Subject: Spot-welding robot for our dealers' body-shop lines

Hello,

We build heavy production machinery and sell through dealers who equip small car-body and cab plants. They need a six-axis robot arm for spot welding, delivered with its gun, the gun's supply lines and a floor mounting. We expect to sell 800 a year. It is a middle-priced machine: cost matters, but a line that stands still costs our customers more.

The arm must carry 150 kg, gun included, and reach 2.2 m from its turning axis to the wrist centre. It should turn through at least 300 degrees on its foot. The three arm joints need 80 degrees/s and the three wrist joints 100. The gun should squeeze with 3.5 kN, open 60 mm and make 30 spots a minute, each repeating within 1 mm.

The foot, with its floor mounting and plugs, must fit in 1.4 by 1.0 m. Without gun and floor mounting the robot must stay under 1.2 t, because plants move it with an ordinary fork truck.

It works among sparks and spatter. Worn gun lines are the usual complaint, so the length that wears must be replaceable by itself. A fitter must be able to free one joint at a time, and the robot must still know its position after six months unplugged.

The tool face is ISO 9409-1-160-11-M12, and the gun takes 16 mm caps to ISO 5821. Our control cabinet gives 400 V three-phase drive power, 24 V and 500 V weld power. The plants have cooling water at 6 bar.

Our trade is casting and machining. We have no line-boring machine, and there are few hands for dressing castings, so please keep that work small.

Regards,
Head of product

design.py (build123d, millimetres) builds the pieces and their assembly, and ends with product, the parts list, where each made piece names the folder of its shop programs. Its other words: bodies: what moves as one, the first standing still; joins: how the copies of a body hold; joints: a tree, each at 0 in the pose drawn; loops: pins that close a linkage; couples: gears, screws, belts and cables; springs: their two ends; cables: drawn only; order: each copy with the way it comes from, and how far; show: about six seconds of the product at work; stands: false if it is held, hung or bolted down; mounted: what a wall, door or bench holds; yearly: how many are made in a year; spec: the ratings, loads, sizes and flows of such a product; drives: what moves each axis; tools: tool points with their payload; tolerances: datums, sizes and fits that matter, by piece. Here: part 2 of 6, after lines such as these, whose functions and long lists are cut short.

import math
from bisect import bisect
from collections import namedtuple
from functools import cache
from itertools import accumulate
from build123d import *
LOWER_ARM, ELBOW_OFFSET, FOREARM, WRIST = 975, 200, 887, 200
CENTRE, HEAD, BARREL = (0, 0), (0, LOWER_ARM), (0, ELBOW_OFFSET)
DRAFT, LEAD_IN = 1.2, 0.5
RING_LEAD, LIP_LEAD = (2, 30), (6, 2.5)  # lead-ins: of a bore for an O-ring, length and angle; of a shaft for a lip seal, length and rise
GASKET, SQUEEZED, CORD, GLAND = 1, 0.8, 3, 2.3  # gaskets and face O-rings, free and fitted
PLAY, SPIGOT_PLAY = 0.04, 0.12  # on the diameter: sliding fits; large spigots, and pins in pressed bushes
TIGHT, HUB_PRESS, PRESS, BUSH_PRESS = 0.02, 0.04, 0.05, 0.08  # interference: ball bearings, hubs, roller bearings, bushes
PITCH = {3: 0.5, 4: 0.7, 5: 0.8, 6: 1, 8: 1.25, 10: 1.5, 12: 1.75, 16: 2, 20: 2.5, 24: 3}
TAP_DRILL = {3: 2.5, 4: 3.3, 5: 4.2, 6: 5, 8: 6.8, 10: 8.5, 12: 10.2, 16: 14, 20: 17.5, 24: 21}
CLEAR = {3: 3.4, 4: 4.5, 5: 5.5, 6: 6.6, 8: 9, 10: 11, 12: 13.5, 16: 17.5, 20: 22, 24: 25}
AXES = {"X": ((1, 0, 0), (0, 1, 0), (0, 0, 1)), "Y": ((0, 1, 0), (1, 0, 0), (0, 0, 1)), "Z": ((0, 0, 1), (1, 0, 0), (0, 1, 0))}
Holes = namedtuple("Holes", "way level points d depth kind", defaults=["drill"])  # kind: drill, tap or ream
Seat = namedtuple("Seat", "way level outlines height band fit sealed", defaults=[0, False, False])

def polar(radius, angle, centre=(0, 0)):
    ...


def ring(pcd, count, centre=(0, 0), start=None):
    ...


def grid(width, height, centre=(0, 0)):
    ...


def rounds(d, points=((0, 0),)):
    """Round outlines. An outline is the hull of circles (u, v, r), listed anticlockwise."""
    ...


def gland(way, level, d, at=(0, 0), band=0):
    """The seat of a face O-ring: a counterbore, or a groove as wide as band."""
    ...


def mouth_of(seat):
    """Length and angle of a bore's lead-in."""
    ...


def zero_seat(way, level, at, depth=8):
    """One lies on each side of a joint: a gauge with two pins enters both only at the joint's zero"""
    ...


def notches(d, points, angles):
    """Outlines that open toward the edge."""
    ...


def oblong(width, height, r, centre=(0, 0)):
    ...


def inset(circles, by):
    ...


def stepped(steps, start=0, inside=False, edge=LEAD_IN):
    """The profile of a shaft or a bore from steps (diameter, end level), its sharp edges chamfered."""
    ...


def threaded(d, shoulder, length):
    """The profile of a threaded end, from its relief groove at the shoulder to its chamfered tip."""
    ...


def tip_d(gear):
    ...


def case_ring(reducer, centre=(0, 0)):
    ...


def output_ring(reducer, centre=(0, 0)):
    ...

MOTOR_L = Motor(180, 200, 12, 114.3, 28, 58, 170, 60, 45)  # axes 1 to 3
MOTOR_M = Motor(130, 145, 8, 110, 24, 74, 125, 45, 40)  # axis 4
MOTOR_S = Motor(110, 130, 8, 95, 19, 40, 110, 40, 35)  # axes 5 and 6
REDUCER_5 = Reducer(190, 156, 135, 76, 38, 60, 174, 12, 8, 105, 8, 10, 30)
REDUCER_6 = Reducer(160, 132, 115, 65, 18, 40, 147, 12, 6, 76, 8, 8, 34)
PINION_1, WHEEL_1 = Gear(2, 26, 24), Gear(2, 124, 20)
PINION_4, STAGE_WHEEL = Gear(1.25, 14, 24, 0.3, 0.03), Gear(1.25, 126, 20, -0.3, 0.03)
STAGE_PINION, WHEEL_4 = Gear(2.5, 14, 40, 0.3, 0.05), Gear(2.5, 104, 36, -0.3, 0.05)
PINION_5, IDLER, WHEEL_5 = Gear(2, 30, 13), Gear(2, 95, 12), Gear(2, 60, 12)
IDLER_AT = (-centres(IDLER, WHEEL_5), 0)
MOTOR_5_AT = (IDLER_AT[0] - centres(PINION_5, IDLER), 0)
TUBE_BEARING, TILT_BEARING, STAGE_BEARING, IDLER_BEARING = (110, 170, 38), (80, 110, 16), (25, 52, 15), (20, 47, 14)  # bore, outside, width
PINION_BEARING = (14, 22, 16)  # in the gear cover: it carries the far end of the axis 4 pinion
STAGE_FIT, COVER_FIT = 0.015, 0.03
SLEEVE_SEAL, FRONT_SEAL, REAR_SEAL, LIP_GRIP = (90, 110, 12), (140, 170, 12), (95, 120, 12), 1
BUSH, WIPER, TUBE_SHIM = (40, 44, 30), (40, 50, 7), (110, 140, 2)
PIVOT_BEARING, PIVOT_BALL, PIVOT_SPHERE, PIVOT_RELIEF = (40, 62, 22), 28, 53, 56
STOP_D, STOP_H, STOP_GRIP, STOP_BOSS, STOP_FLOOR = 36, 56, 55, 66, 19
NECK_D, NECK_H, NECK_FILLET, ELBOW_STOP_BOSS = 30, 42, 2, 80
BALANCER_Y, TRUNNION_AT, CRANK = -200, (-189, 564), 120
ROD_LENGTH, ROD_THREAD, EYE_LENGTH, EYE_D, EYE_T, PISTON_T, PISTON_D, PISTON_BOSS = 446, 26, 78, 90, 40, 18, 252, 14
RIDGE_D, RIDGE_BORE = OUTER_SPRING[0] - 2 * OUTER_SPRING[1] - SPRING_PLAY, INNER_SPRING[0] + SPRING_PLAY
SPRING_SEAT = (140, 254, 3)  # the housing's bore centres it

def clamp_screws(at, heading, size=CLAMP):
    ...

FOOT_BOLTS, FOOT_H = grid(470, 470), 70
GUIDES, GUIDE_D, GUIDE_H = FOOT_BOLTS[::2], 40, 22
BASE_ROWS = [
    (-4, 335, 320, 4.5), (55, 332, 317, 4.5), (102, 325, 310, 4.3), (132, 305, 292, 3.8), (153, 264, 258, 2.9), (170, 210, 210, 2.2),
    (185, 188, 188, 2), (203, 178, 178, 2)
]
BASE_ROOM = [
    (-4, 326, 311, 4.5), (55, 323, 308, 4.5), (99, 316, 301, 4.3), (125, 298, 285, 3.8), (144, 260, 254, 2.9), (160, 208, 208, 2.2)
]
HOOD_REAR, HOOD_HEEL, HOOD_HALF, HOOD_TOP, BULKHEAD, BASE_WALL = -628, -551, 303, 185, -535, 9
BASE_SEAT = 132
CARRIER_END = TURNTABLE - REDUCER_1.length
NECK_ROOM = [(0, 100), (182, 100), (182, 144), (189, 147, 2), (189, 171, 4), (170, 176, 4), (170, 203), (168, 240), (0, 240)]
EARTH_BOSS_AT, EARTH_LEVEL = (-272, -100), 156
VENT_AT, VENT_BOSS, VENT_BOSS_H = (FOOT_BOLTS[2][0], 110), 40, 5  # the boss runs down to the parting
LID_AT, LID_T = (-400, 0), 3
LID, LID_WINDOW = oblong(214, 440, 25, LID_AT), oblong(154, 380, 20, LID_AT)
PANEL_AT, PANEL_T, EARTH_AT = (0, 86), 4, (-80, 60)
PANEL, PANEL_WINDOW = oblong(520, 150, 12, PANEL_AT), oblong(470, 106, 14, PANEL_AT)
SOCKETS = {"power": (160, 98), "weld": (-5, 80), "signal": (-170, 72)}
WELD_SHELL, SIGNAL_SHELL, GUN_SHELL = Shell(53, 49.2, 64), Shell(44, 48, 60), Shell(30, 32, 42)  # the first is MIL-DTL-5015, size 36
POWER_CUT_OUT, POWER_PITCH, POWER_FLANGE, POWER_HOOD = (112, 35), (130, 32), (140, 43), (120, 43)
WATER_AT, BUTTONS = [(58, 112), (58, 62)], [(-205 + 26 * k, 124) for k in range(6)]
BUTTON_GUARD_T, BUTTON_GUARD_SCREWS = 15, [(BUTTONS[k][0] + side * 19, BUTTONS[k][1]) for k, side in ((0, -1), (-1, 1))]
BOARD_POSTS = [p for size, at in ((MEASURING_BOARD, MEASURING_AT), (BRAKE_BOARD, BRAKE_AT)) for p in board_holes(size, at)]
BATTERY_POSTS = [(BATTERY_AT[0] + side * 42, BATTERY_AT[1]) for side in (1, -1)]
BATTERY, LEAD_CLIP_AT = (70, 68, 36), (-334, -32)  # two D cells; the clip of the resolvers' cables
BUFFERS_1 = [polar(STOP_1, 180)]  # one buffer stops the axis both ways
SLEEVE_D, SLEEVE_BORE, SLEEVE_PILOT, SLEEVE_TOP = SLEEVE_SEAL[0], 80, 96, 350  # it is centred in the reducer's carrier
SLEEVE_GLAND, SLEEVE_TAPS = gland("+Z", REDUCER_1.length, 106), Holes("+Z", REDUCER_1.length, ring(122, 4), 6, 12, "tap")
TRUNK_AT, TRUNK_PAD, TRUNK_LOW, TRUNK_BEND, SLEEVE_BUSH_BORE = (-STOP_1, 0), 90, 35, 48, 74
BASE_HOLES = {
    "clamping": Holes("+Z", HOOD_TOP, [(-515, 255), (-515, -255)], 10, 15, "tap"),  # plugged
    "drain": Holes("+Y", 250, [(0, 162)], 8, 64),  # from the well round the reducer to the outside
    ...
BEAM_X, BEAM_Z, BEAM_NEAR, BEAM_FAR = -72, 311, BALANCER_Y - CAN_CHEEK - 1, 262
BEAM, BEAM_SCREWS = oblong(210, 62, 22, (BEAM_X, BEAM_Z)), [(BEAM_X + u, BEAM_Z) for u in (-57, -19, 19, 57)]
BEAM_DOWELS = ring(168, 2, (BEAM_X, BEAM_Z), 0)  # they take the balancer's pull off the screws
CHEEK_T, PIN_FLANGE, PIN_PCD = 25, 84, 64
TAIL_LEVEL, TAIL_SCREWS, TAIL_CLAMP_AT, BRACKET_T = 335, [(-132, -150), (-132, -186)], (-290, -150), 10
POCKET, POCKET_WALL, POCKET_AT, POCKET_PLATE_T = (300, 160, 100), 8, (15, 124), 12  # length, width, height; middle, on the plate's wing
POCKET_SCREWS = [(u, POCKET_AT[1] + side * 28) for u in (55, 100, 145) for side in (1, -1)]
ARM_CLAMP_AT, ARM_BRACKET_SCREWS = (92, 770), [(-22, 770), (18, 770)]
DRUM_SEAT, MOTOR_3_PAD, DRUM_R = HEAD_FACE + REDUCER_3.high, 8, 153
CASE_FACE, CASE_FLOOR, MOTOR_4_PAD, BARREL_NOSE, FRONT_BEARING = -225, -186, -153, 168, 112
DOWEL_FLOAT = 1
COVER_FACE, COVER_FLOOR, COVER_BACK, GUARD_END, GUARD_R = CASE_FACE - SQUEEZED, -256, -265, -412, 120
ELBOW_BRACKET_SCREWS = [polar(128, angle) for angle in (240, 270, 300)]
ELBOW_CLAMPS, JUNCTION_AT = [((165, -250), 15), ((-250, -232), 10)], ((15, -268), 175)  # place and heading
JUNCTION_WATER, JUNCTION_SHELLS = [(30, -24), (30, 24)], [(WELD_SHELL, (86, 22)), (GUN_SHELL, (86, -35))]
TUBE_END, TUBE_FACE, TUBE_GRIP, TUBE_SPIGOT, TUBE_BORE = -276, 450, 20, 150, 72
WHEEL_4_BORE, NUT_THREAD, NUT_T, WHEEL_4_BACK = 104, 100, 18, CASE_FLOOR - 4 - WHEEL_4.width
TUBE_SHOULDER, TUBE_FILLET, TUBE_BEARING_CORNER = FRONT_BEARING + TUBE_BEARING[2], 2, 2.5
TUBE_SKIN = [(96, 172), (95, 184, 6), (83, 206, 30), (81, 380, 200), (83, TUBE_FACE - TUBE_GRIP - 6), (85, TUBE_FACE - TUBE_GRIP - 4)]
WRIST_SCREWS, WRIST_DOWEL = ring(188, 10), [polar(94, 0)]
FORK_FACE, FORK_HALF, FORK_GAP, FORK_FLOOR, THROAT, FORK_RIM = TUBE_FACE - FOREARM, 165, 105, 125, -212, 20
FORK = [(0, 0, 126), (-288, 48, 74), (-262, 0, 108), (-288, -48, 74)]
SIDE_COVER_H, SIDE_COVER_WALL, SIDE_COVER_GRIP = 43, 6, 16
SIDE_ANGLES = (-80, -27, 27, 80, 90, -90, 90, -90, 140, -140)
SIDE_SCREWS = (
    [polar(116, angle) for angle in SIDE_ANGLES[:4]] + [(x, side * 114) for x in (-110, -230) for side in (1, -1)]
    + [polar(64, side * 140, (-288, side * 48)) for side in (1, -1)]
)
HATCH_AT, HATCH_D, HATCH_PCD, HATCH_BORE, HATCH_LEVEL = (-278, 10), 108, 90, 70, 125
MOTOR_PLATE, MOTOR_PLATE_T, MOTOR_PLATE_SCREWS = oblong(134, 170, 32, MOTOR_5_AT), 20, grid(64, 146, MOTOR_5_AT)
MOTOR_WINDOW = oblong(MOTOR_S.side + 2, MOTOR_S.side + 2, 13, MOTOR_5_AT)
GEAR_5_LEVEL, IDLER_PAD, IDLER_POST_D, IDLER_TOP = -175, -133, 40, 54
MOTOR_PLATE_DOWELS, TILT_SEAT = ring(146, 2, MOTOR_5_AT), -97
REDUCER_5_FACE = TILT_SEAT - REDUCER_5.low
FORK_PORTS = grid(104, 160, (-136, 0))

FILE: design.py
FORK_SEATS = {
    "tube face": Seat("-X", FORK_FACE, rounds(224), 14),
    "tube spigot": Seat("-X", FORK_FACE + 8, rounds(TUBE_SPIGOT), 8, fit=True),
    "gear cover face": Seat("-Y", -FORK_HALF, [inset(FORK, -3)], 8, 26),
    "reducer face": Seat("-Y", REDUCER_5_FACE, rounds(194), 4),
    "reducer bore": Seat("-Y", -FORK_GAP + 2, rounds(REDUCER_5.body), 2 - FORK_GAP - REDUCER_5_FACE, fit=True, sealed=True),
    "motor plate pad": Seat("-Y", -FORK_FLOOR, [inset(MOTOR_PLATE, -1)], 40),
    "motor window": Seat("-Y", -98, [MOTOR_WINDOW], FORK_FLOOR - 98),
    "idler pad": Seat("-Y", IDLER_PAD, rounds(IDLER_POST_D + 14, [IDLER_AT]), 4),
    "idler spigot": Seat("-Y", IDLER_PAD + 5, rounds(24, [IDLER_AT]), 5, fit=True),
    "cable cover face": Seat("+Y", FORK_HALF, [inset(FORK, -3)], 8, 26),
    "hatch seat": Seat("+Z", HATCH_LEVEL, rounds(HATCH_D + 14, [HATCH_AT]), 4),
    "bearing seat": Seat("+Y", FORK_FLOOR + 2 - TILT_BEARING[2], rounds(TILT_BEARING[1] + PLAY / 2), TILT_BEARING[2] + 1, fit=True),  # it floats
}
FORK_HOLES = {
    "near clamping": Holes("-Y", -FORK_FLOOR - 3, FORK_PORTS, 10, 26, "tap"),  # plugged for good
    "far clamping": Holes("+Y", FORK_FLOOR + 3, FORK_PORTS, 10, 26, "tap"),  # plugged for good
    "drain": Holes("-Z", -FORK[0][2], [(-25, -149)], 10, 26, "tap"),  # across the gear room from the side cover's filler
    "tube": Holes("-X", FORK_FACE, WRIST_SCREWS, 10, 23, "tap"),
    "dowel": Holes("-X", FORK_FACE, WRIST_DOWEL, 8, 13, "ream"),
    "gear cover": Holes("-Y", -FORK_HALF, SIDE_SCREWS, 6, 15, "tap"),
    "reducer": Holes("-Y", REDUCER_5_FACE, case_ring(REDUCER_5), 8, 20, "tap"),
    "motor plate": Holes("-Y", -FORK_FLOOR, MOTOR_PLATE_SCREWS, 8, 16, "tap"),
    "plate dowels": Holes("-Y", -FORK_FLOOR, MOTOR_PLATE_DOWELS, 8, 12, "ream"),
    "idler": Holes("-Y", IDLER_PAD + 5, [IDLER_AT], 8, 14, "tap"),
    "cable cover": Holes("+Y", FORK_HALF, SIDE_SCREWS, 6, 15, "tap"),
    "hatch": Holes("+Z", HATCH_LEVEL, ring(HATCH_PCD, 4, HATCH_AT), 6, 15, "tap"),
    "zero": zero_seat("+Z", FORK[0][2], (0, 118)),
}
SIDE_COVER_SEATS = {
    "joint face": Seat("-Z", 0, [inset(FORK, -5)], 4, 28),
    "screw seats": Seat("+Z", SIDE_COVER_GRIP, notches(13, SIDE_SCREWS, SIDE_ANGLES), SIDE_COVER_H - SIDE_COVER_GRIP)
}
SIDE_COVER_HOLES = {
    "screws": Holes("-Z", 0, SIDE_SCREWS, CLEAR[6], SIDE_COVER_GRIP + 2), "plug": Holes("+Z", SIDE_COVER_H, [(-310, 55)], 10, 20, "tap")
}
# The gun's lines leave by a hood on the far cover, beside the swing of axis 5, through a sealed gland.
# Behind it stands the reel that draws their loop back from the gun
OUTLET_AT, OUTLET_TILT, OUTLET_BORE = (-128, 30, 78), 50, 56
GLAND_SIDE, GLAND_FLANGE, GLAND_L = 76, 8, 44
REEL_AT, REEL_PAD, REEL_D, REEL_FOOT, ROPE_EXIT = (-280, OUTLET_AT[1]), 54, 90, 6, (48, 0, 84)
HOSE_COVER_SEATS = {**SIDE_COVER_SEATS, "reel pad": Seat("+Z", REEL_PAD, [oblong(44, 112, 12, REEL_AT)], 4)}
HOSE_COVER_HOLES = {"screws": SIDE_COVER_HOLES["screws"], "reel": Holes("+Z", REEL_PAD, clamp_screws(REEL_AT, 0), 8, 16, "tap")}
# on the hood's face
OUTLET_SEATS = {
    "gland face": Seat("+Z", 0, [oblong(92, 108, 11, (-5, 0))], 4), "gland": gland("+Z", 0, 68),
    "sleeve way": Seat("+Z", -14, rounds(OUTLET_BORE), 14 - GLAND)
}
OUTLET_HOLES = Holes("+Z", 0, grid(60, 60), 6, 14, "tap")

# ---------------------------------------------------------------- tilting housing and tool flange: from the wrist centre
TILT_REAR, TILT_HALF, MOTOR_6_PAD, OUTPUT_6 = -67, 100, 88, 174
TILT_NOSE = OUTPUT_6 - REDUCER_6.high
# x, half width, half height, fullness
TILT_ROWS = [(-76, 98, 88, 5), (-40, 99, 97, 5), (0, 99, 101, 5), (55, 98, 96, 4), (100, 88, 87, 2.4), (143, 82, 82, 2)]
TILT_ROOM = [(-120, 80, 75, 5), (-66, 80, 76, 5), (0, 82, 92, 4.5), (50, 80, 86, 4), (MOTOR_6_PAD - 3, 66, 66, 5)]
TILT_COVER, TILT_COVER_H, TILT_COVER_GRIP, TILT_COVER_SCREWS = oblong(194, 174, 48), 42, 11, grid(178, 64)
TILT_COVER_ROOM = oblong(160, 154, 36)
TRUNNION_BORE, TRUNNION_SCREWS = 40, ring(60, 6)
TILT_SEATS = {
    "cover face": Seat("-X", TILT_REAR, [oblong(204, 188, 30)], 10),
    "motor pad": Seat("-X", MOTOR_6_PAD, [oblong(112, 112, 12)], 4),
    "motor spigot": Seat("-X", MOTOR_6_PAD + 8, rounds(MOTOR_S.spigot), 8, fit=True, sealed=True),
    "nose": Seat("+X", TILT_NOSE, rounds(176), 10),
    "reducer bore": Seat("+X", TILT_NOSE - 12, rounds(REDUCER_6.body), 12, fit=True, sealed=True),
    "drive side": Seat("-Y", -TILT_HALF, rounds(160), 8),
    "carrier seat": Seat("-Y", TILT_SEAT, rounds(REDUCER_5.carrier), 3, fit=True),
    "gland": gland("-Y", TILT_SEAT, 130, band=4),
    "cable side": Seat("+Y", TILT_HALF, rounds(160), 8),
    "trunnion seat": Seat("+Y", -TILT_SEAT, rounds(TILT_BEARING[0]), 3, fit=True),
}
TILT_HOLES = {
    "cover": Holes("-X", TILT_REAR, TILT_COVER_SCREWS, 6, 11, "tap"),
    "motor": Holes("-X", MOTOR_6_PAD, ring(MOTOR_S.pcd, 4), 8, 13, "tap"),
    "reducer": Holes("+X", TILT_NOSE, case_ring(REDUCER_6), 6, 15, "tap"),
    "carrier": Holes("-Y", TILT_SEAT, output_ring(REDUCER_5), 10, 17.5, "tap"),
    "trunnion": Holes("+Y", -TILT_SEAT, TRUNNION_SCREWS, 8, 19, "tap"),
    **{name: Holes(way, side * 87, [(111, 0)], 10, 30, "tap") for name, way, side in (("drain", "-Z", -1), ("filler", "+Z", 1))},
    "zero": zero_seat("+Z", 85, (125, 0)),
}
TILT_COVER_SEATS = {
    "joint face": Seat("-Z", 0, [inset(TILT_COVER, -5)], 4, 26),
    "screw seats": Seat("+Z", TILT_COVER_GRIP, notches(13, TILT_COVER_SCREWS, (0, 180, 180, 0)), TILT_COVER_H - TILT_COVER_GRIP)
}
TILT_COVER_HOLES = {"screws": Holes("-Z", 0, TILT_COVER_SCREWS, CLEAR[6], TILT_COVER_GRIP + 2)}
FLANGE_D, FLANGE_PCD, FLANGE_BORE, FLANGE_T = 200, 160, 100, WRIST - OUTPUT_6  # ISO 9409-1-160-11-M12
FLANGE_POINTS = ring(FLANGE_PCD, 12, start=0)
FLANGE_BORES = {
    "centring bore": Seat("+X", -7, rounds(FLANGE_BORE), 7, fit=True), "screw recess": Seat("+X", -16, rounds(92), 9, fit=True),
    "carrier seat": Seat("-X", -FLANGE_T, rounds(REDUCER_6.carrier), 4, fit=True), "gland": gland("-X", -FLANGE_T, 56)._replace(fit=True)
}
FLANGE_HOLES = {
    "carrier": Holes("+X", -16, output_ring(REDUCER_6), CLEAR[8], 12),
    "tool": Holes("+X", 0, FLANGE_POINTS[1:], 12, 34, "tap"),
    "dowel": Holes("+X", 0, FLANGE_POINTS[:1], 12, 12, "ream"),
    "zero": zero_seat("+Z", FLANGE_D / 2, (-15, 0)),
}

# ---------------------------------------------------------------- weld gun: x out of its spacer, z up the electrodes
SPACER_D, SPACER_L, SPACER_SPIGOT = 188, 62, 6
ADAPTER_T, GUN_HALF, GUN_PLATE_T, GUN_FRONT, GUN_BOTTOM, GUN_TOP, ADAPTER_TOP = 20, 120, 15, 180, -175, 195, 98
ELECTRODE_AT, ACTUATOR_SIDE, RAM_D, RAM_END, HOLDER_H, HOLDER_D = (120, -65), 110, 36, -218, 150, 72
SHANK_L, SHANK_D, SHANK_TAIL, SHANK_BORE, TIP_D, TIP_L = 50, 30, 20, 7, 16, 20
CAP_TAPER = [(6 + TIGHT / 2 - run / 20, SHANK_L + run) for run in (-2, 8)]  # ISO 5821: 12 across, 1 in 10
GUN_GAP, GUN_OPEN, GUN_WEAR = 30, 70, 15  # the gap as drawn and at its widest; the ram's reserve for worn caps and the arm's give
GUN_ARM_T, GUN_ARM_W, GUN_THROAT = 40, 60, 130
ANVIL = RAM_END - HOLDER_H - 2 * (SHANK_L + TIP_L) - GUN_GAP
ARM_FOOT, TERMINAL_SCREWS = (62, 98), grid(20, 22, (97, -231))
# A plate and two bushes insulate the arm from the yoke; the bushes and the actuator's pilot line up the electrodes
INSULATION, ARM_BUSH_D, ARM_BUSH_REACH, ACTUATOR_PILOT, HEAVY_WASHER = 3, 18, 7, 60, (13, 30, 6)
ARM_SOLE, ARM_SCREWS = GUN_BOTTOM - INSULATION, [(ELECTRODE_AT[0], y) for y in ARM_FOOT]
RAM_THREAD = (RAM_END - 24, RAM_END + 13)
# the C arm as cut
GUN_ARM = [
    (48, ARM_SOLE + 3), (48, -252, 10), (GUN_THROAT, -300, 40), (GUN_THROAT, ANVIL + 3, 60), (-90, ANVIL + 3, 2),
    (-90, ANVIL - GUN_ARM_W, 14), (GUN_THROAT + GUN_ARM_W, ANVIL - GUN_ARM_W, 100), (GUN_THROAT + GUN_ARM_W, -255, 70),
    (118, ARM_SOLE - 9, 10), (118, ARM_SOLE + 3)
]
YOKE_T, YOKE_EDGE, ACTUATOR_SCREWS = 20, (42, 146), grid(84, 84, ELECTRODE_AT)  # the yoke carries the electrode force from actuator to arm
SHUNT_W, SHUNT_T, SHUNT_END, SHUNT_FACE, SHUNT_AT, NIPPLE_L = 50, 10, 40, 23, (ELECTRODE_AT[0], -202), 22
SHUNT_LOOP_R, SHUNT_LOOP_LEVEL = 46, -110  # its loop beside the holder
SHUNT_TERMINAL = oblong(SHUNT_W, 20, 1, (ELECTRODE_AT[0], SHUNT_FACE + 10))
ARM_TERMINAL = oblong(30, 38, 1, (ELECTRODE_AT[0] - GUN_ARM_T / 2 - 15, 97))
TRANSFORMER_FOOT, PORT_DEPTHS, WATER_TUBE = -131, (49, 28), (4, -44, SHANK_L + 7)  # flow and return below the shank; the tube's size, foot and tip
ADAPTER_EDGE, ADAPTER_DOWELS, TIE_EDGE = (-150, -45, 60), (-120, 30), (-140, 130)
UNIT_SCREWS, GUN_WINDOW = grid(70, 240, (ELECTRODE_AT[0], 0)), oblong(88, 180, 12, (116, -10))
# The transformer's terminal box stands out through the far window, with two hose tails and the weld socket
GUN_CLAMP_AT, TERMINAL_BOX, BOX_REACH, INLET_LEVEL = (33, 45), oblong(56, 40, 6, (130, -76)), 205, -20
INLETS, THERMAL_SOCKET = [(13, (126, 160)), (13, (126, 182)), (26, (144, 171))], (80, 85, GUN_TOP)  # the last is on its top
MANIFOLD_AT, MANIFOLD_PORTS, MANIFOLD_SCREWS = (-55, 160), (-30, -10, 10, 30), [(-48, 0), (48, 0)]
SPACER_HOLES = {
    "screws": Holes("+X", SPACER_L, FLANGE_POINTS[1::2], CLEAR[12], SPACER_L + 2),
    "gun dowel": Holes("+X", SPACER_L, FLANGE_POINTS[:1], 12, 12, "ream"),
}
# The spigot centres the spacer; the robot's dowel only clocks it, in a radial slot
SPACER_SEATS = {"dowel slot": Seat("-X", 13, [[(*at, 6) for at in ring(2 * DOWEL_FLOAT, 2, FLANGE_POINTS[0], 0)]], 13, fit=True)}


def cooled_socket(way, level, at, port_way, port_level, ports):
    """A shank's thread, and the ways that lead water up the tube to the cap and back round it"""
    return {
        "shank": Holes(way, level, [at], 16, SHANK_TAIL + 2, "tap"),
        "return": Holes(way, level, [at], 8, PORT_DEPTHS[1] + 4),
        "tube": Holes(way, level, [at], WATER_TUBE[0], PORT_DEPTHS[0] + 1, "ream"),
        "ports": Holes(port_way, port_level, ports, 10, 11.5, "tap"),
        "ways": Holes(port_way, port_level, ports, 5, 21),
    }


HOLDER_HOLES = {
    "ram": Holes("+Z", 0, [CENTRE], 20, 28, "tap"),
    "shunt": Holes("+Y", 26, [(0, -48)], 12, 22, "tap"),
    **cooled_socket("-Z", -HOLDER_H, CENTRE, "+X", 20, [(0, depth - HOLDER_H) for depth in PORT_DEPTHS]),
}
HOLDER_SEATS = {
    "port faces": Seat("+X", 20, rounds(20, HOLDER_HOLES["ports"].points), 14),
    "shunt flat": Seat("+Y", 26, [oblong(76, 96, 11, (0, -74))], 11)
}
SHANK_SEATS = {"flat " + way: Seat(way, side * 13.5, [oblong(32, 26, 7, (0, 31))], 2) for way, side in (("+X", 1), ("-X", -1))}
GUN_ARM_SEATS = {
    "foot": Seat("+Z", -1, [oblong(100, 24, 11, (83, ARM_SOLE + 12))], GUN_ARM_T + 1),
    "shank seat": Seat("+Z", -1, [oblong(66, 26, 8, (-73, ANVIL + 13))], GUN_ARM_T + 1)
}
GUN_ARM_HOLES = {
    "bushes": Holes("+Y", ARM_SOLE, [(y, GUN_ARM_T / 2) for y in ARM_FOOT], ARM_BUSH_D, ARM_BUSH_REACH, "ream"),
    "foot": Holes("+Y", ARM_SOLE, [(y, GUN_ARM_T / 2) for y in ARM_FOOT], 12, 31, "tap"),
    "terminal": Holes("+Z", GUN_ARM_T, TERMINAL_SCREWS, CLEAR[8], GUN_ARM_T + 2),
    **cooled_socket("+Y", ANVIL, (ELECTRODE_AT[1], GUN_ARM_T / 2), "+Z", GUN_ARM_T, [(ELECTRODE_AT[1], ANVIL - depth) for depth in PORT_DEPTHS]),
}


# ---------------------------------------------------------------- holes that are drilled in the flat pieces after cutting
def through(thickness, points, d, kind="tap"):
    return Holes("+Z", thickness, points, d, thickness + 4, kind)


def shell_screws(shells):
    return [p for shell, at in shells for p in grid(shell.pitch, shell.pitch, at)]


def edge_holes(levels, thickness, d):
    return [Holes(way, side * GUN_HALF, [(v, thickness / 2) for v in levels], d, 2 * d + 3, "tap") for way, side in (("+X", 1), ("-X", -1))]


PANEL_SHELLS = [(WELD_SHELL, SOCKETS["weld"]), (SIGNAL_SHELL, SOCKETS["signal"])]
SOCKET_SCREWS = grid(*POWER_PITCH, SOCKETS["power"]) + shell_screws(PANEL_SHELLS)
JUNCTION_TAPS = Holes("-Z", 0, shell_screws(JUNCTION_SHELLS), 4, PANEL_T + 4, "tap")
PANEL_TAPS = [through(PANEL_T, SOCKET_SCREWS + BUTTON_GUARD_SCREWS, 4), through(PANEL_T, [EARTH_AT], 6)]
BUTTON_GUARD_HOLES = [through(BUTTON_GUARD_T, BUTTONS, 18, "drill"), through(BUTTON_GUARD_T, BUTTON_GUARD_SCREWS, CLEAR[4], "drill")]
TAIL_TAPS = [through(BRACKET_T, clamp_screws(TAIL_CLAMP_AT, 90), 8), through(BRACKET_T, TAIL_SCREWS, CLEAR[8], "drill")]
ARM_BRACKET_TAPS = [through(BRACKET_T, clamp_screws(ARM_CLAMP_AT, 90), 8), through(BRACKET_T, ARM_BRACKET_SCREWS, CLEAR[8], "drill")]
BRACKET_CLIP = Holes("+Y", MOTOR_3_PAD + BRACKET_T, [(32, -119)], 6, BRACKET_T, "tap")
ELBOW_PADS = [clamp_screws(*at) for at in (ELBOW_CLAMPS[0], (JUNCTION_AT[0], JUNCTION_AT[1] - 180), ELBOW_CLAMPS[1])]
ELBOW_BRACKET_TAPS = [
    through(BRACKET_T, [p for pad in ELBOW_PADS for p in pad], 8), through(BRACKET_T, BRACKET_CLIP.points, 6),
    through(BRACKET_T, ELBOW_BRACKET_SCREWS, CLEAR[8], "drill")
]
LID_HOLES = [through(LID_T, [*BOARD_POSTS, *BATTERY_POSTS, LEAD_CLIP_AT], 4.2, "drill")]
CHEEK_SEATS = {"trunnion bore": Seat("+Z", -0.5, rounds(PIVOT_BEARING[0], [TRUNNION_AT]), CHEEK_T + 0.5, fit=True)}
CHEEK_HOLES = {
    "clamping": through(CHEEK_T, [(-150, 470), (-90, 370)], 9, "drill"), "beam": through(CHEEK_T, BEAM_SCREWS, CLEAR[16], "drill"),
    "dowels": through(CHEEK_T, BEAM_DOWELS, 20, "ream"), "pin": through(CHEEK_T, ring(PIN_PCD, 4, TRUNNION_AT), 8)
}
POCKET_PLATE_HOLES = [through(POCKET_PLATE_T, POCKET_SCREWS, CLEAR[8], "drill")]
POCKET_FOOT_HOLES = [(CLEAR[16], [(u - BEAM_X, 0) for u, _ in BEAM_SCREWS])]
POCKET_HOLES = [Holes("+Y", POCKET[1] / 2, [(u - POCKET_AT[0], v - POCKET_AT[1]) for u, v in POCKET_SCREWS], 8, POCKET_WALL + 4, "tap")]
MOTOR_PLATE_SEATS = {
    "spigot bore": Seat("-Z", MOTOR_PLATE_T + 0.5, rounds(MOTOR_S.spigot, [MOTOR_5_AT]), MOTOR_PLATE_T + 0.5, fit=True, sealed=True),
    "gland": Seat("-Z", GLAND, [inset(MOTOR_WINDOW, -7.5)], GLAND, 4)
}
MOTOR_PLATE_HOLES = {
    "fork": through(MOTOR_PLATE_T, MOTOR_PLATE_SCREWS, CLEAR[8], "drill"),
    "dowels": through(MOTOR_PLATE_T, MOTOR_PLATE_DOWELS, 8, "ream"),
    "motor": Holes("-Z", 0, ring(MOTOR_S.pcd, 4, MOTOR_5_AT), 8, 13, "tap")
}
ADAPTER_TAPS = [
    through(ADAPTER_T, FLANGE_POINTS[1::2], CLEAR[12], "drill"), through(ADAPTER_T, FLANGE_POINTS[:1], 12, "ream"),
    *edge_holes(ADAPTER_EDGE, ADAPTER_T, 8), *[holes._replace(depth=15, kind="ream") for holes in edge_holes(ADAPTER_DOWELS, ADAPTER_T, 8)]
]
TIE_TAPS = [through(GUN_PLATE_T, [(MANIFOLD_AT[0] + u, MANIFOLD_AT[1]) for u, _ in MANIFOLD_SCREWS], 6), *edge_holes(TIE_EDGE, GUN_PLATE_T, 8)]
ADAPTER_SCREWS = [(ADAPTER_T / 2, z) for z in ADAPTER_EDGE]
CHEEK_SCREWS = [(GUN_FRONT + GUN_PLATE_T / 2, z) for z in TIE_EDGE] + [(x, GUN_BOTTOM + YOKE_T / 2) for x in YOKE_EDGE] + UNIT_SCREWS
YOKE_SEATS = {"pilot bore": Seat("+Z", -0.5, rounds(ACTUATOR_PILOT, [ELECTRODE_AT]), YOKE_T + 0.5, fit=True)}
YOKE_HOLES = {
    "actuator": through(YOKE_T, ACTUATOR_SCREWS, CLEAR[8], "drill"),
    "arm": through(YOKE_T, ARM_SCREWS, ARM_BUSH_D, "ream"),
    **{way: Holes(way, side * GUN_HALF, [(x, YOKE_T / 2) for x in YOKE_EDGE], 8, 17, "tap") for way, side in (("+Y", 1), ("-Y", -1))},
}
GUN_CHEEK_HOLES = {
    "screws": through(GUN_PLATE_T, ADAPTER_SCREWS + CHEEK_SCREWS, CLEAR[8], "drill"),
    "dowels": through(GUN_PLATE_T, [(ADAPTER_T / 2, z) for z in ADAPTER_DOWELS], 8, "ream"),
    "clamp": through(GUN_PLATE_T, clamp_screws(GUN_CLAMP_AT, 0), 8),
    "lifting": through(GUN_PLATE_T, [(ELECTRODE_AT[0], GUN_TOP - 24)], 16, "drill"),
}
PIN_HOLES = [Holes("+Z", 10, ring(PIN_PCD, 4), CLEAR[8], 12), Holes("+Z", 10, [CENTRE], 16, 16, "tap")]  # the middle one takes a puller
SLEEVE_HOLES = [Holes("-Z", -6, SLEEVE_TAPS.points, CLEAR[6], 8)]
TRUNNION_L = FORK_FLOOR + 9 + TILT_SEAT
TRUNNION_HOLES = [through(TRUNNION_L, TRUNNION_SCREWS, CLEAR[8], "drill")]
STOP_HOLES, ELBOW_STOP_HOLES = ([Holes("+Z", end, [CENTRE], 12, 16, "tap")] for end in (STOP_H, NECK_H))  # for a puller
WHEEL_1_SCREWS, WHEEL_1_BORE = ring(132, 6), 110
WHEEL_1_HOLES = [through(WHEEL_1.width, WHEEL_1_SCREWS, CLEAR[6], "drill"), through(WHEEL_1.width, ring(184, 12), 25, "drill")]
WHEEL_4_HOLES = [through(WHEEL_4.width + 4, ring(192, 12), 25, "drill")]
STAGE_WHEEL_HOLES = [through(STAGE_WHEEL.width + 4, ring(98, 6), 25, "drill")]
# diameter; its end from the motor's face; cross pin and teeth from its end
PINION_4_SHANK, PINION_4_ROOT, PINION_4_PIN, PINION_4_TEETH = 14, MOTOR_M.shaft_length - 30, 18, 33
PINION_4_PRESS = 0.03  # it goes chilled into the warmed shaft; the fit carries 160 Nm, and the cross pin only backs it up
PINION_4_JOURNAL, PINION_4_END = PINION_BEARING[0] - 0.03, MOTOR_4_PAD - PINION_4_ROOT - COVER_FLOOR + PINION_BEARING[2]
INPUT_5_END = TILT_SEAT - GEAR_5_LEVEL + WHEEL_5.width - 0.5
PINION_4_HOLES = [Holes("+X", PINION_4_SHANK / 2 + 0.1, [(0, PINION_4_PIN)], 4, 16)]
STAGE_TEETH, STAGE_SEAT, STAGE_KEY, TUBE_KEY = 17, 28, (20, 8, 7), (36, 16, 10)
STAGE_KEY_AT, TUBE_KEY_AT = 70, -204.5
STAGE_JOURNALS = [STAGE_BEARING[0] + STAGE_FIT, STAGE_SEAT + HUB_PRESS, STAGE_BEARING[0] - TIGHT / 2]  # the cover's bearing slides on
STAGE_SEATS = {"keyseat": Seat("+X", STAGE_SEAT / 2 - 4, [[(0, STAGE_KEY_AT - 6, 4), (0, STAGE_KEY_AT + 6, 4)]], 5)}
TUBE_SEATS = {
    "keyseat " + way: Seat(way, side * (WHEEL_4_BORE / 2 - 6), [[(TUBE_KEY_AT - 10, 0, 8), (TUBE_KEY_AT + 10, 0, 8)]], 7)
    for way, side in (("+Y", 1), ("-Y", -1))
}

# ---------------------------------------------------------------- turned profiles (radius, level): the outside, and the bore
TUBE_THREAD, TUBE_RELIEF, TUBE_WAIST = (-248, -227), (-227, -222), [(48, -132), (48, 96)]
# The wheel is shrunk on and the nut clamps it to a shoulder: together 3000 Nm, which the keys only back up. A shim sets the bearings' preload.
WHEEL_4_SHRINK = 0.09
TUBE_TAIL = [(REAR_SEAL[0] / 2 - LIP_LEAD[1], TUBE_END), (REAR_SEAL[0] / 2, TUBE_END + LIP_LEAD[0])] + stepped(
    [
        (REAR_SEAL[0], TUBE_THREAD[0]), (NUT_THREAD, TUBE_THREAD[1]), (NUT_THREAD - 3, TUBE_RELIEF[1]),
        (WHEEL_4_BORE + WHEEL_4_SHRINK, CASE_FLOOR), (TUBE_BEARING[0] - TIGHT, -138.5)
    ],
    TUBE_END
)[2:-1]
TUBE_JOURNAL = [((TUBE_BEARING[0] + PRESS) / 2, 103), ((TUBE_BEARING[0] + PRESS) / 2, TUBE_SHOULDER, TUBE_FILLET)]
TUBE_LAND = [(FRONT_SEAL[0] / 2 - LIP_LEAD[1], TUBE_SHOULDER), (FRONT_SEAL[0] / 2, TUBE_SHOULDER + LIP_LEAD[0]), (FRONT_SEAL[0] / 2, TUBE_SKIN[0][1])]
TUBE_NOSE = [((TUBE_SPIGOT - SPIGOT_PLAY) / 2, TUBE_FACE), *stepped([(TUBE_SPIGOT - SPIGOT_PLAY, TUBE_FACE + 6)], TUBE_FACE)[2:]]
RUNNING, PIVOT_PIN, SLEEVE_L = BUSH[0] - 2 * PLAY, PIVOT_BEARING[0] - PLAY / 2, SLEEVE_TOP - CARRIER_END
TURNED = {
    "guide sleeve": (stepped([(GUIDE_D - SPIGOT_PLAY, GUIDE_H - 1)]), stepped([(25, GUIDE_H - 1)], inside=True)),
    "cable sleeve": (
        stepped([(138, 0), (SLEEVE_PILOT - PLAY, 10), (SLEEVE_D, SLEEVE_L)], -6)[:-2]
        + [(SLEEVE_D / 2, SLEEVE_L - LIP_LEAD[0]), (SLEEVE_D / 2 - LIP_LEAD[1], SLEEVE_L)],
        stepped([(SLEEVE_BORE, SLEEVE_L)], -6, True, 1)
    ),
    "stop pin": (stepped([(STOP_D + PRESS, STOP_H)], -STOP_GRIP, edge=1.5), None),
    "elbow stop pin": (
        [
            *stepped([(STOP_D + PRESS, 0)], -STOP_GRIP, edge=1.5)[:2], *stepped([(STOP_D + PRESS, 0)], -STOP_GRIP)[2:],
            (NECK_D / 2, 0, NECK_FILLET), *stepped([(NECK_D, NECK_H)], edge=1.5)[2:]
        ],
        None
    ),
    "trunnion pin": (stepped([(PIVOT_PIN, 0), (PIN_FLANGE, 10)], -CHEEK_T - PIVOT_BALL - 1, edge=1), None),
    "crank pin": (stepped([(PIVOT_PIN, 0), (PIN_FLANGE, 10)], -107, edge=1), None),
    "insulating bush": (
        stepped([(ARM_BUSH_D - PLAY, 0), (HEAVY_WASHER[1], INSULATION)], -YOKE_T - INSULATION - ARM_BUSH_REACH),
        [(6.25, -YOKE_T - INSULATION - ARM_BUSH_REACH), (6.25, INSULATION)]
    ),
    "piston rod": ([*stepped([(RUNNING, ROD_LENGTH)], edge=1.5), *threaded(24, ROD_LENGTH, ROD_THREAD)], None),
    "piston": (
        stepped([(PISTON_D, 0), (RIDGE_D, PISTON_BOSS)], -PISTON_T, edge=1),
        stepped([(CLEAR[20], 0), (BUSH[0], PISTON_BOSS)], -PISTON_T, True)
    ),
    "spring seat": (
        stepped([SPRING_SEAT[1:], (RIDGE_D, SPRING_SEAT[2] + PISTON_BOSS)], edge=1),
        stepped([SPRING_SEAT[::2], (RIDGE_BORE, SPRING_SEAT[2] + PISTON_BOSS)], inside=True, edge=1)
    ),
    "idler post": (
        stepped([(24 - PLAY, 0), (IDLER_POST_D, 24), (27, 26), (IDLER_BEARING[0] - TIGHT / 2, IDLER_TOP - 0.5)], -4.5),
        [(CLEAR[8] / 2, -4.5), (CLEAR[8] / 2, IDLER_TOP - 0.5)]
    ),
    "wrist trunnion": (
        stepped([(TILT_BEARING[0] - PLAY, 12), (TILT_BEARING[0] + TIGHT, TRUNNION_L - 6), (88, TRUNNION_L)]),
        stepped([(TRUNNION_BORE, TRUNNION_L)], inside=True, edge=1.5)
    ),
    "tool flange": (stepped([(FLANGE_D, 0)], -FLANGE_T - 4, edge=1.5), None),
    "gun spacer": (
        stepped([(FLANGE_BORE - PLAY, 0), (SPACER_D, SPACER_L), (FLANGE_BORE - PLAY, SPACER_L + SPACER_SPIGOT)], -SPACER_SPIGOT),
        stepped([(84, SPACER_L + SPACER_SPIGOT)], -SPACER_SPIGOT, True)
    ),
    "electrode holder": ([(19, -HOLDER_H), (20, 1 - HOLDER_H), (HOLDER_D / 2, -66), (HOLDER_D / 2, -1), (HOLDER_D / 2 - 1, 0)], None),
    "electrode shank": (
        [*threaded(16, 0, -SHANK_TAIL)[::-1], *stepped([(SHANK_D, SHANK_L - 12), (TIP_D, SHANK_L - 2)]), *CAP_TAPER],
        [(SHANK_BORE / 2, -SHANK_TAIL), (SHANK_BORE / 2, CAP_TAPER[1][1])]
    ),
    "axis 1 pinion": (
        stepped([(44, 27), (tip_d(PINION_1), 27 + PINION_1.width)]), stepped([(MOTOR_L.shaft + 0.02, 27 + PINION_1.width)], inside=True)
    ),
    "axis 1 wheel": (stepped([(tip_d(WHEEL_1), WHEEL_1.width)]), stepped([(WHEEL_1_BORE, WHEEL_1.width)], inside=True)),
    "axis 4 pinion": (
        stepped([
            (PINION_4_SHANK + PINION_4_PRESS, PINION_4_TEETH), (tip_d(PINION_4), PINION_4_TEETH + PINION_4.width),
            (PINION_4_JOURNAL, PINION_4_END)
        ]),
        None
    ),
    "stage wheel": (stepped([(48, 4), (tip_d(STAGE_WHEEL), 4 + STAGE_WHEEL.width)]), stepped([(STAGE_SEAT, 4 + STAGE_WHEEL.width)], inside=True)),
    "stage shaft": (
        stepped([
            (STAGE_JOURNALS[0], 15), (30, STAGE_TEETH), (tip_d(STAGE_PINION), STAGE_TEETH + STAGE_PINION.width), (STAGE_JOURNALS[1], 84.5),
            (STAGE_JOURNALS[2], 99.5)
        ]),
        None
    ),
    "axis 4 wheel": (stepped([(132, 4), (tip_d(WHEEL_4), 4 + WHEEL_4.width)]), stepped([(WHEEL_4_BORE, 4 + WHEEL_4.width)], inside=True)),

    "axis 5 pinion": (
        stepped([(36, 41), (tip_d(PINION_5), 41 + PINION_5.width)]), stepped([(MOTOR_S.shaft + 0.02, 41 + PINION_5.width)], inside=True)
    ),
    "idler gear": (
        stepped([(62, 16), (tip_d(IDLER), 16 + IDLER.width)], -3),
        stepped([(42, 0), (IDLER_BEARING[1] - TIGHT, 16 + IDLER.width)], -3, True)
    ),
    "axis 5 wheel": (stepped([(tip_d(WHEEL_5), WHEEL_5.width)]), stepped([(MOTOR_S.shaft + 0.02, WHEEL_5.width)], inside=True)),
}
TOOTHED = {  # the teeth, where they start, and the keyed shaft
    "axis 1 pinion": (PINION_1, 27, MOTOR_L.shaft), "axis 1 wheel": (WHEEL_1, 0, None), "axis 4 pinion": (PINION_4, PINION_4_TEETH, None),
    "stage wheel": (STAGE_WHEEL, 4, STAGE_SEAT), "stage shaft": (STAGE_PINION, STAGE_TEETH, None), "axis 4 wheel": (WHEEL_4, 4, WHEEL_4_BORE),
    "axis 5 pinion": (PINION_5, 41, MOTOR_S.shaft), "idler gear": (IDLER, 16, None), "axis 5 wheel": (WHEEL_5, 0, MOTOR_S.shaft),
}
ROD_HOLES = [Holes("-Z", 0, [CENTRE], 20, 37, "tap")]
EYE = [(0, 0, EYE_D / 2), (6 - EYE_LENGTH, 18, 6), (6 - EYE_LENGTH, -18, 6)]
EYE_SHOULDER = (EYE_T - PIVOT_BEARING[2]) / 2
EYE_SEATS = {
    "bearing seat": Seat("+Z", EYE_SHOULDER, rounds(PIVOT_BEARING[1] - TIGHT), EYE_T - EYE_SHOULDER, fit=True),
    "bearing relief": Seat("+Z", -0.5, rounds(PIVOT_RELIEF), EYE_SHOULDER + 1.5)
}
EYE_HOLES = [Holes("-X", -EYE_LENGTH, [(0, EYE_T / 2)], 24, 31, "tap")]

# ---------------------------------------------------------------- plugs on the two boards
RESOLVER_PLUGS, LINK_PLUG, BATTERY_PLUG, WAKE_PLUG = [(32, 40 - 16 * k) for k in range(6)], (-42, 30), (0, -57), (22, 57)
BUTTON_PLUGS, BRAKE_SUPPLY_PLUG, BRAKE_PLUG = [(-30 + 12 * k, 37) for k in range(6)], (-42, -15), (0, -37)


def board_point(board, at):
    """Where a point of a board lies in the base: the boards hang face down."""
    return board[0] + at[0], board[1] - at[1]


# ================================================================ features
def spot(way, level=0, at=CENTRE, turn=0):
    """The plane at a point of a face; its x lies at the angle turn."""
    w, u, v = map(Vector, AXES[way[1]])
    c, s = polar(1, turn)
    return Plane(w * level + u * at[0] + v * at[1], x_dir=u * c + v * s, z_dir=w if way[0] == "+" else -w)


def across(axis, level=0):
    """The sketch plane square to an axis."""
    return spot("-Y" if axis == "Y" else "+" + axis, level)


def hull(circles):
    """The face that a band round the circles encloses."""
    with BuildSketch() as sketch:
        if len(circles) == 1:
            with Locations(circles[0][:2]):
                Circle(circles[0][2])
        else:
            pairs = list(zip(circles, circles[1:] + circles[:1]))
            normals = [math.degrees(math.atan2(b[1] - a[1], b[0] - a[0]) - math.acos((a[2] - b[2]) / math.dist(a[:2], b[:2]))) for a, b in pairs]
            with BuildLine():
                for (a, b), here, onward in zip(pairs, normals, normals[1:] + normals[:1]):
                    Line(polar(a[2], here, a), polar(b[2], here, b))
                    CenterArc(b[:2], b[2], here, (onward - here) % 360)
            make_face()
    return sketch.face()


def figure(corners):
    """A face from corners (u, v), or (u, v, radius) where they are rounded."""
    area = sum(a[0] * b[1] - a[1] * b[0] for a, b in zip(corners, corners[1:] + corners[:1]))
    with BuildSketch() as sketch:
        Polygon(*[c[:2] for c in (corners if area > 0 else corners[::-1])], align=None)
        for u, v, r in (c for c in corners if len(c) == 3):
            fillet(sketch.vertices().sort_by_distance((u, v, 0))[0], r)
    return sketch.face()


def prism(outline, axis, low, high):
    """A face, or a hull of circles, extruded along an axis."""
    face = hull(outline) if isinstance(outline, list) else outline
    with BuildPart() as part:
        extrude(across(axis, low) * face, high - low, dir=AXES[axis][0])
    return part.part


def rod(d, axis, low, high, at=CENTRE):
    return Solid.make_cylinder(d / 2, high - low, spot("+" + axis, low, at))


def turned(profile, axis="Z", at=CENTRE):
    """A profile of (radius, level) revolved about an axis."""
    w, u, _ = map(Vector, AXES[axis])
    origin = spot("+" + axis, 0, at).origin
    with BuildPart() as part:
        revolve(Plane(origin, x_dir=u, z_dir=u.cross(w)) * figure(profile), Axis(origin, w))
    return part.part


def shaft(steps, bores=None, start=0, axis="Z"):
    """A turned piece from its outer steps and the steps of its bore."""
    inner = stepped(bores, start, True) if bores else [(0, start), (0, steps[-1][1])]
    return turned(stepped(steps, start) + inner[::-1], axis)


def mound(circles, axis, foot, top, edge=0, draft=DRAFT):
    """A hull that rises from the parting with draft, its top edge rounded."""
    face = across(axis, foot) * hull(circles)
    way = Vector(AXES[axis][0]) * math.copysign(1, top - foot)
    with BuildPart() as part:
        extrude(face if face.normal_at().dot(way) > 0 else -face, abs(top - foot), taper=draft)
        if edge:
            fillet(part.faces().sort_by(Axis((0, 0, 0), way))[-1].edges(), edge)
    return part.part


def slab(circles, axis, low, high, edge=0):
    """A hull with draft both ways from a parting at level 0."""
    return [mound(circles, axis, 0, low, edge), mound(circles, axis, 0, high, edge)]


def ridge(axis, low, high, pull, reach):
    """Gives draft to the two ends of a body: they lie at low and high at the distance reach from the parting, and further out on it."""
    slope, far = math.tan(math.radians(DRAFT)), 700
    w, p = Vector(AXES[axis][0]), Vector(AXES[pull][0])
    corners = [(high + slope * (reach - abs(s)), s) for s in (-far, 0, far)] + [(low - slope * (reach - abs(s)), s) for s in (far, 0, -far)]
    with BuildPart() as part:
        extrude(Plane((0, 0, 0), x_dir=w, z_dir=w.cross(p)) * figure(corners), 2 * far, both=True)
    return part.part


def section(axis, level, u0, u1, v0, v1, full, lean, swap):
    """A full oval from u0 to u1 and v0 to v1, widest at v = 0, from where both halves lean in."""
    w, u, v = map(Vector, AXES[axis])
    u, v = (v, u) if swap else (u, v)
    middle, half, edges = (u0 + u1) / 2, (u1 - u0) / 2, []
    for high in (v1, v0):
        turns = [k * math.pi / 200 for k in range(201)]
        rise = [math.sin(t) ** (2 / full) if 0 < k < 200 else 0 for k, t in enumerate(turns)]
        fine = [
            complex(middle + (half - lean * abs(high) * r) * math.copysign(abs(math.cos(t)) ** (2 / full), math.cos(t)), high * r)
            for t, r in zip(turns, rise)
        ]
        run = [0, *accumulate(abs(b - a) for a, b in zip(fine, fine[1:]))]
        marks = [(bisect(run, s := run[-1] * k / 12) - 1, s) for k in range(1, 12)]
        points = [fine[0], *(fine[i] + (fine[i + 1] - fine[i]) * (s - run[i]) / (run[i + 1] - run[i]) for i, s in marks), fine[-1]]
        ways = [(u * -lean + v * math.copysign(1, way * high)).normalized() * (run[-1] / 12) for way in (1, -1)]
        edges.append(Edge.make_spline([w * level + u * p.real + v * p.imag for p in points], ways, parameters=list(range(13)), scale=False))
    return Wire(edges)


def even(rows, count):
    """Rows at even steps, on curves that pass through the given ones and never overshoot them."""
    steps = [math.hypot(b[0] - a[0], max(abs(q - p) for p, q in zip(a[1:5], b[1:5]))) for a, b in zip(rows, rows[1:])]
    rates = [[(q - p) / h for p, q in zip(a, b)] for a, b, h in zip(rows, rows[1:], steps)]
    slopes = [rates[0], *([2 * p * q / (p + q) if p * q > 0 else 0 for p, q in zip(a, b)] for a, b in zip(rates, rates[1:])), rates[-1]]
    for i in range(count):
        s, k = i * sum(steps) / (count - 1), 0
        while k < len(steps) - 1 and s > steps[k]:
            s, k = s - steps[k], k + 1
        t, h = s / steps[k], steps[k]
        yield [
            (1 + 2 * t) * (1 - t) ** 2 * a + t * (1 - t) ** 2 * h * p + t * t * (3 - 2 * t) * b + t * t * (t - 1) * h * q
            for a, b, p, q in zip(rows[k], rows[k + 1], slopes[k], slopes[k + 1])
        ]


def sculpted(rows, axis, count=12, lean=0.03, swap=False):
    """A smooth solid through rows (level, u0, u1, v0, v1, fullness) or (level, half u, half v, fullness)."""
    rows = [r if len(r) == 6 else (r[0], -r[1], r[1], -r[2], r[2], r[3]) for r in rows]
    return Solid.make_loft([section(axis, *row, lean, swap) for row in even(rows, count)])


def pilot(holes):
    """Diameter and full depth of the drill that opens these holes."""
    if holes.kind == "tap":
        return TAP_DRILL[holes.d], holes.depth + 2 * PITCH[holes.d]
    return (holes.d - 0.2, holes.depth + 0.5) if holes.kind == "ream" else (holes.d, holes.depth)


def drill(*patterns):
    """Takes patterns of holes out of the part being built."""
    cutters = []
    for holes in patterns:
        d, depth = pilot(holes)
        floor = {"tap": [(holes.d / 2, -holes.depth), (d / 2, -holes.depth)], "ream": [(holes.d / 2, -depth)], "drill": []}[holes.kind]
        cutter = turned([(0, 0), (holes.d / 2, 0), *floor, (d / 2, -depth), (0, -depth - 0.3 * d)])
        cutters += [spot(holes.way, holes.level, point).location * cutter for point in holes.points]
    add(cutters, mode=Mode.SUBTRACT)


def mill(*seats):
    """Takes milled faces and bores out of the part being built; a bore that fits has a lead-in."""
    for seat in seats:
        cutters, sign = [], 1 if seat.way[0] == "+" else -1
        for circles in seat.outlines:
            r, top = circles[0][2], seat.height
            if len(circles) == 1:
                inner = r - seat.band if seat.band else 0
                lead, angle = mouth_of(seat)
                mouth = [(r, top - lead), (r + lead * math.tan(math.radians(angle)), top)] if seat.fit else [(r, top)]
                cutters.append(spot(seat.way, seat.level, circles[0]).location * turned([(inner, 0), (r, 0), *mouth, (inner, top)]))
            else:
                face = hull(circles) - hull(inset(circles, seat.band)) if seat.band else hull(circles)
                cutters.append(prism(face, seat.way[1], *sorted((seat.level, seat.level + sign * top))))
        add(cutters, mode=Mode.SUBTRACT)


# ================================================================ castings: the outer body, the cores, and the piece as machined
def base_body():
    with BuildPart() as body:
        add(sculpted(BASE_ROWS, "Z", 16, lean=0))
        add(mound(oblong(470, 2 * HOOD_HALF, 24, (HOOD_REAR + 205, 0)), "Z", BASE_ROWS[0][0], HOOD_TOP, 16))
        fillet(body.edges(Select.NEW), 12)
        add(
            mound(oblong(2 * VENT_BOSS, 30, 2, (VENT_AT[0], 15 - HOOD_HALF - VENT_BOSS_H)), "Z", BASE_ROWS[0][0], HOOD_TOP)
            & prism([(*VENT_AT, VENT_BOSS / 2), (VENT_AT[0], -40, VENT_BOSS / 2 + 4)], "Y", -2 * HOOD_HALF, 0)
        )
        add([turned([(0, FOOT_H + 3), (30, FOOT_H + 3, 2), (34, 200), (0, 200)], "Z", at) for at in FOOT_BOLTS], mode=Mode.SUBTRACT)
    return body.part


def base_cores():
    inner, roof, bottom = HOOD_HALF - BASE_WALL, HOOD_TOP - 11, BASE_ROOM[0][0]
    with BuildPart() as core:
        add(sculpted(BASE_ROOM, "Z", 14, lean=0))
        add(mound(oblong(322, 2 * inner, 16, (BULKHEAD + 171, 0)), "Z", bottom, roof, 8))
        # reducer seat, bolt columns and the ribs between them
        add(turned([(0, BASE_SEAT - 3), (230, BASE_SEAT - 3, 6), (238, 200), (0, 200)]), mode=Mode.SUBTRACT)
        add(
            [turned([(0, -10), (31, -10), (31, 46), (42, 62), (42, 200), (0, 200)], "Z", at) for at in FOOT_BOLTS]
            + [rod(STOP_BOSS, "Z", BASE_HOLES["buffer"].level - STOP_GRIP - STOP_FLOOR, 200, *BUFFERS_1)]
            + [rod(24, "Z", EARTH_LEVEL - 3, 200, EARTH_BOSS_AT), prism(oblong(30, 112, 12, TRUNK_AT), "Z", TRUNK_PAD - 3, 200)],
            mode=Mode.SUBTRACT
        )
        rib = prism(figure([(225, 180), (225, 100), (300, 12), (310, 12), (310, 180)]), "Y", -6, 6)
        add([Rot(0, 0, 45 + 90 * k) * rib for k in range(4)], mode=Mode.SUBTRACT)
        add(turned(NECK_ROOM))
        add(mound(LID_WINDOW, "Z", roof - 5, HOOD_TOP + 30))
        add(prism(PANEL_WINDOW, "X", BULKHEAD - 4, BULKHEAD + 20))
        # the hood over the connectors, its cheeks cut back towards the foot
        add(prism(oblong(2 * inner - 16, 2 * roof - 8, 10), "X", HOOD_REAR - 40, BULKHEAD - 3))
        add(prism(
            figure([
                (HOOD_HEEL, -10), (HOOD_REAR, HOOD_TOP - 14), (HOOD_REAR - 1, HOOD_TOP + 20), (HOOD_REAR - 60, HOOD_TOP + 20),
                (HOOD_REAR - 60, -10)
            ]),
            "Y", -HOOD_HALF - 50, HOOD_HALF + 50
        ))
        add(mound(oblong(1100, 2 * HOOD_HALF + 50, 10, (HOOD_REAR + 500, 0)), "Z", bottom, 250), mode=Mode.INTERSECT)
        add(mound(oblong(760, 330, 90, (-120, 0)), "Z", bottom, bottom - 25))
    return [core.part]
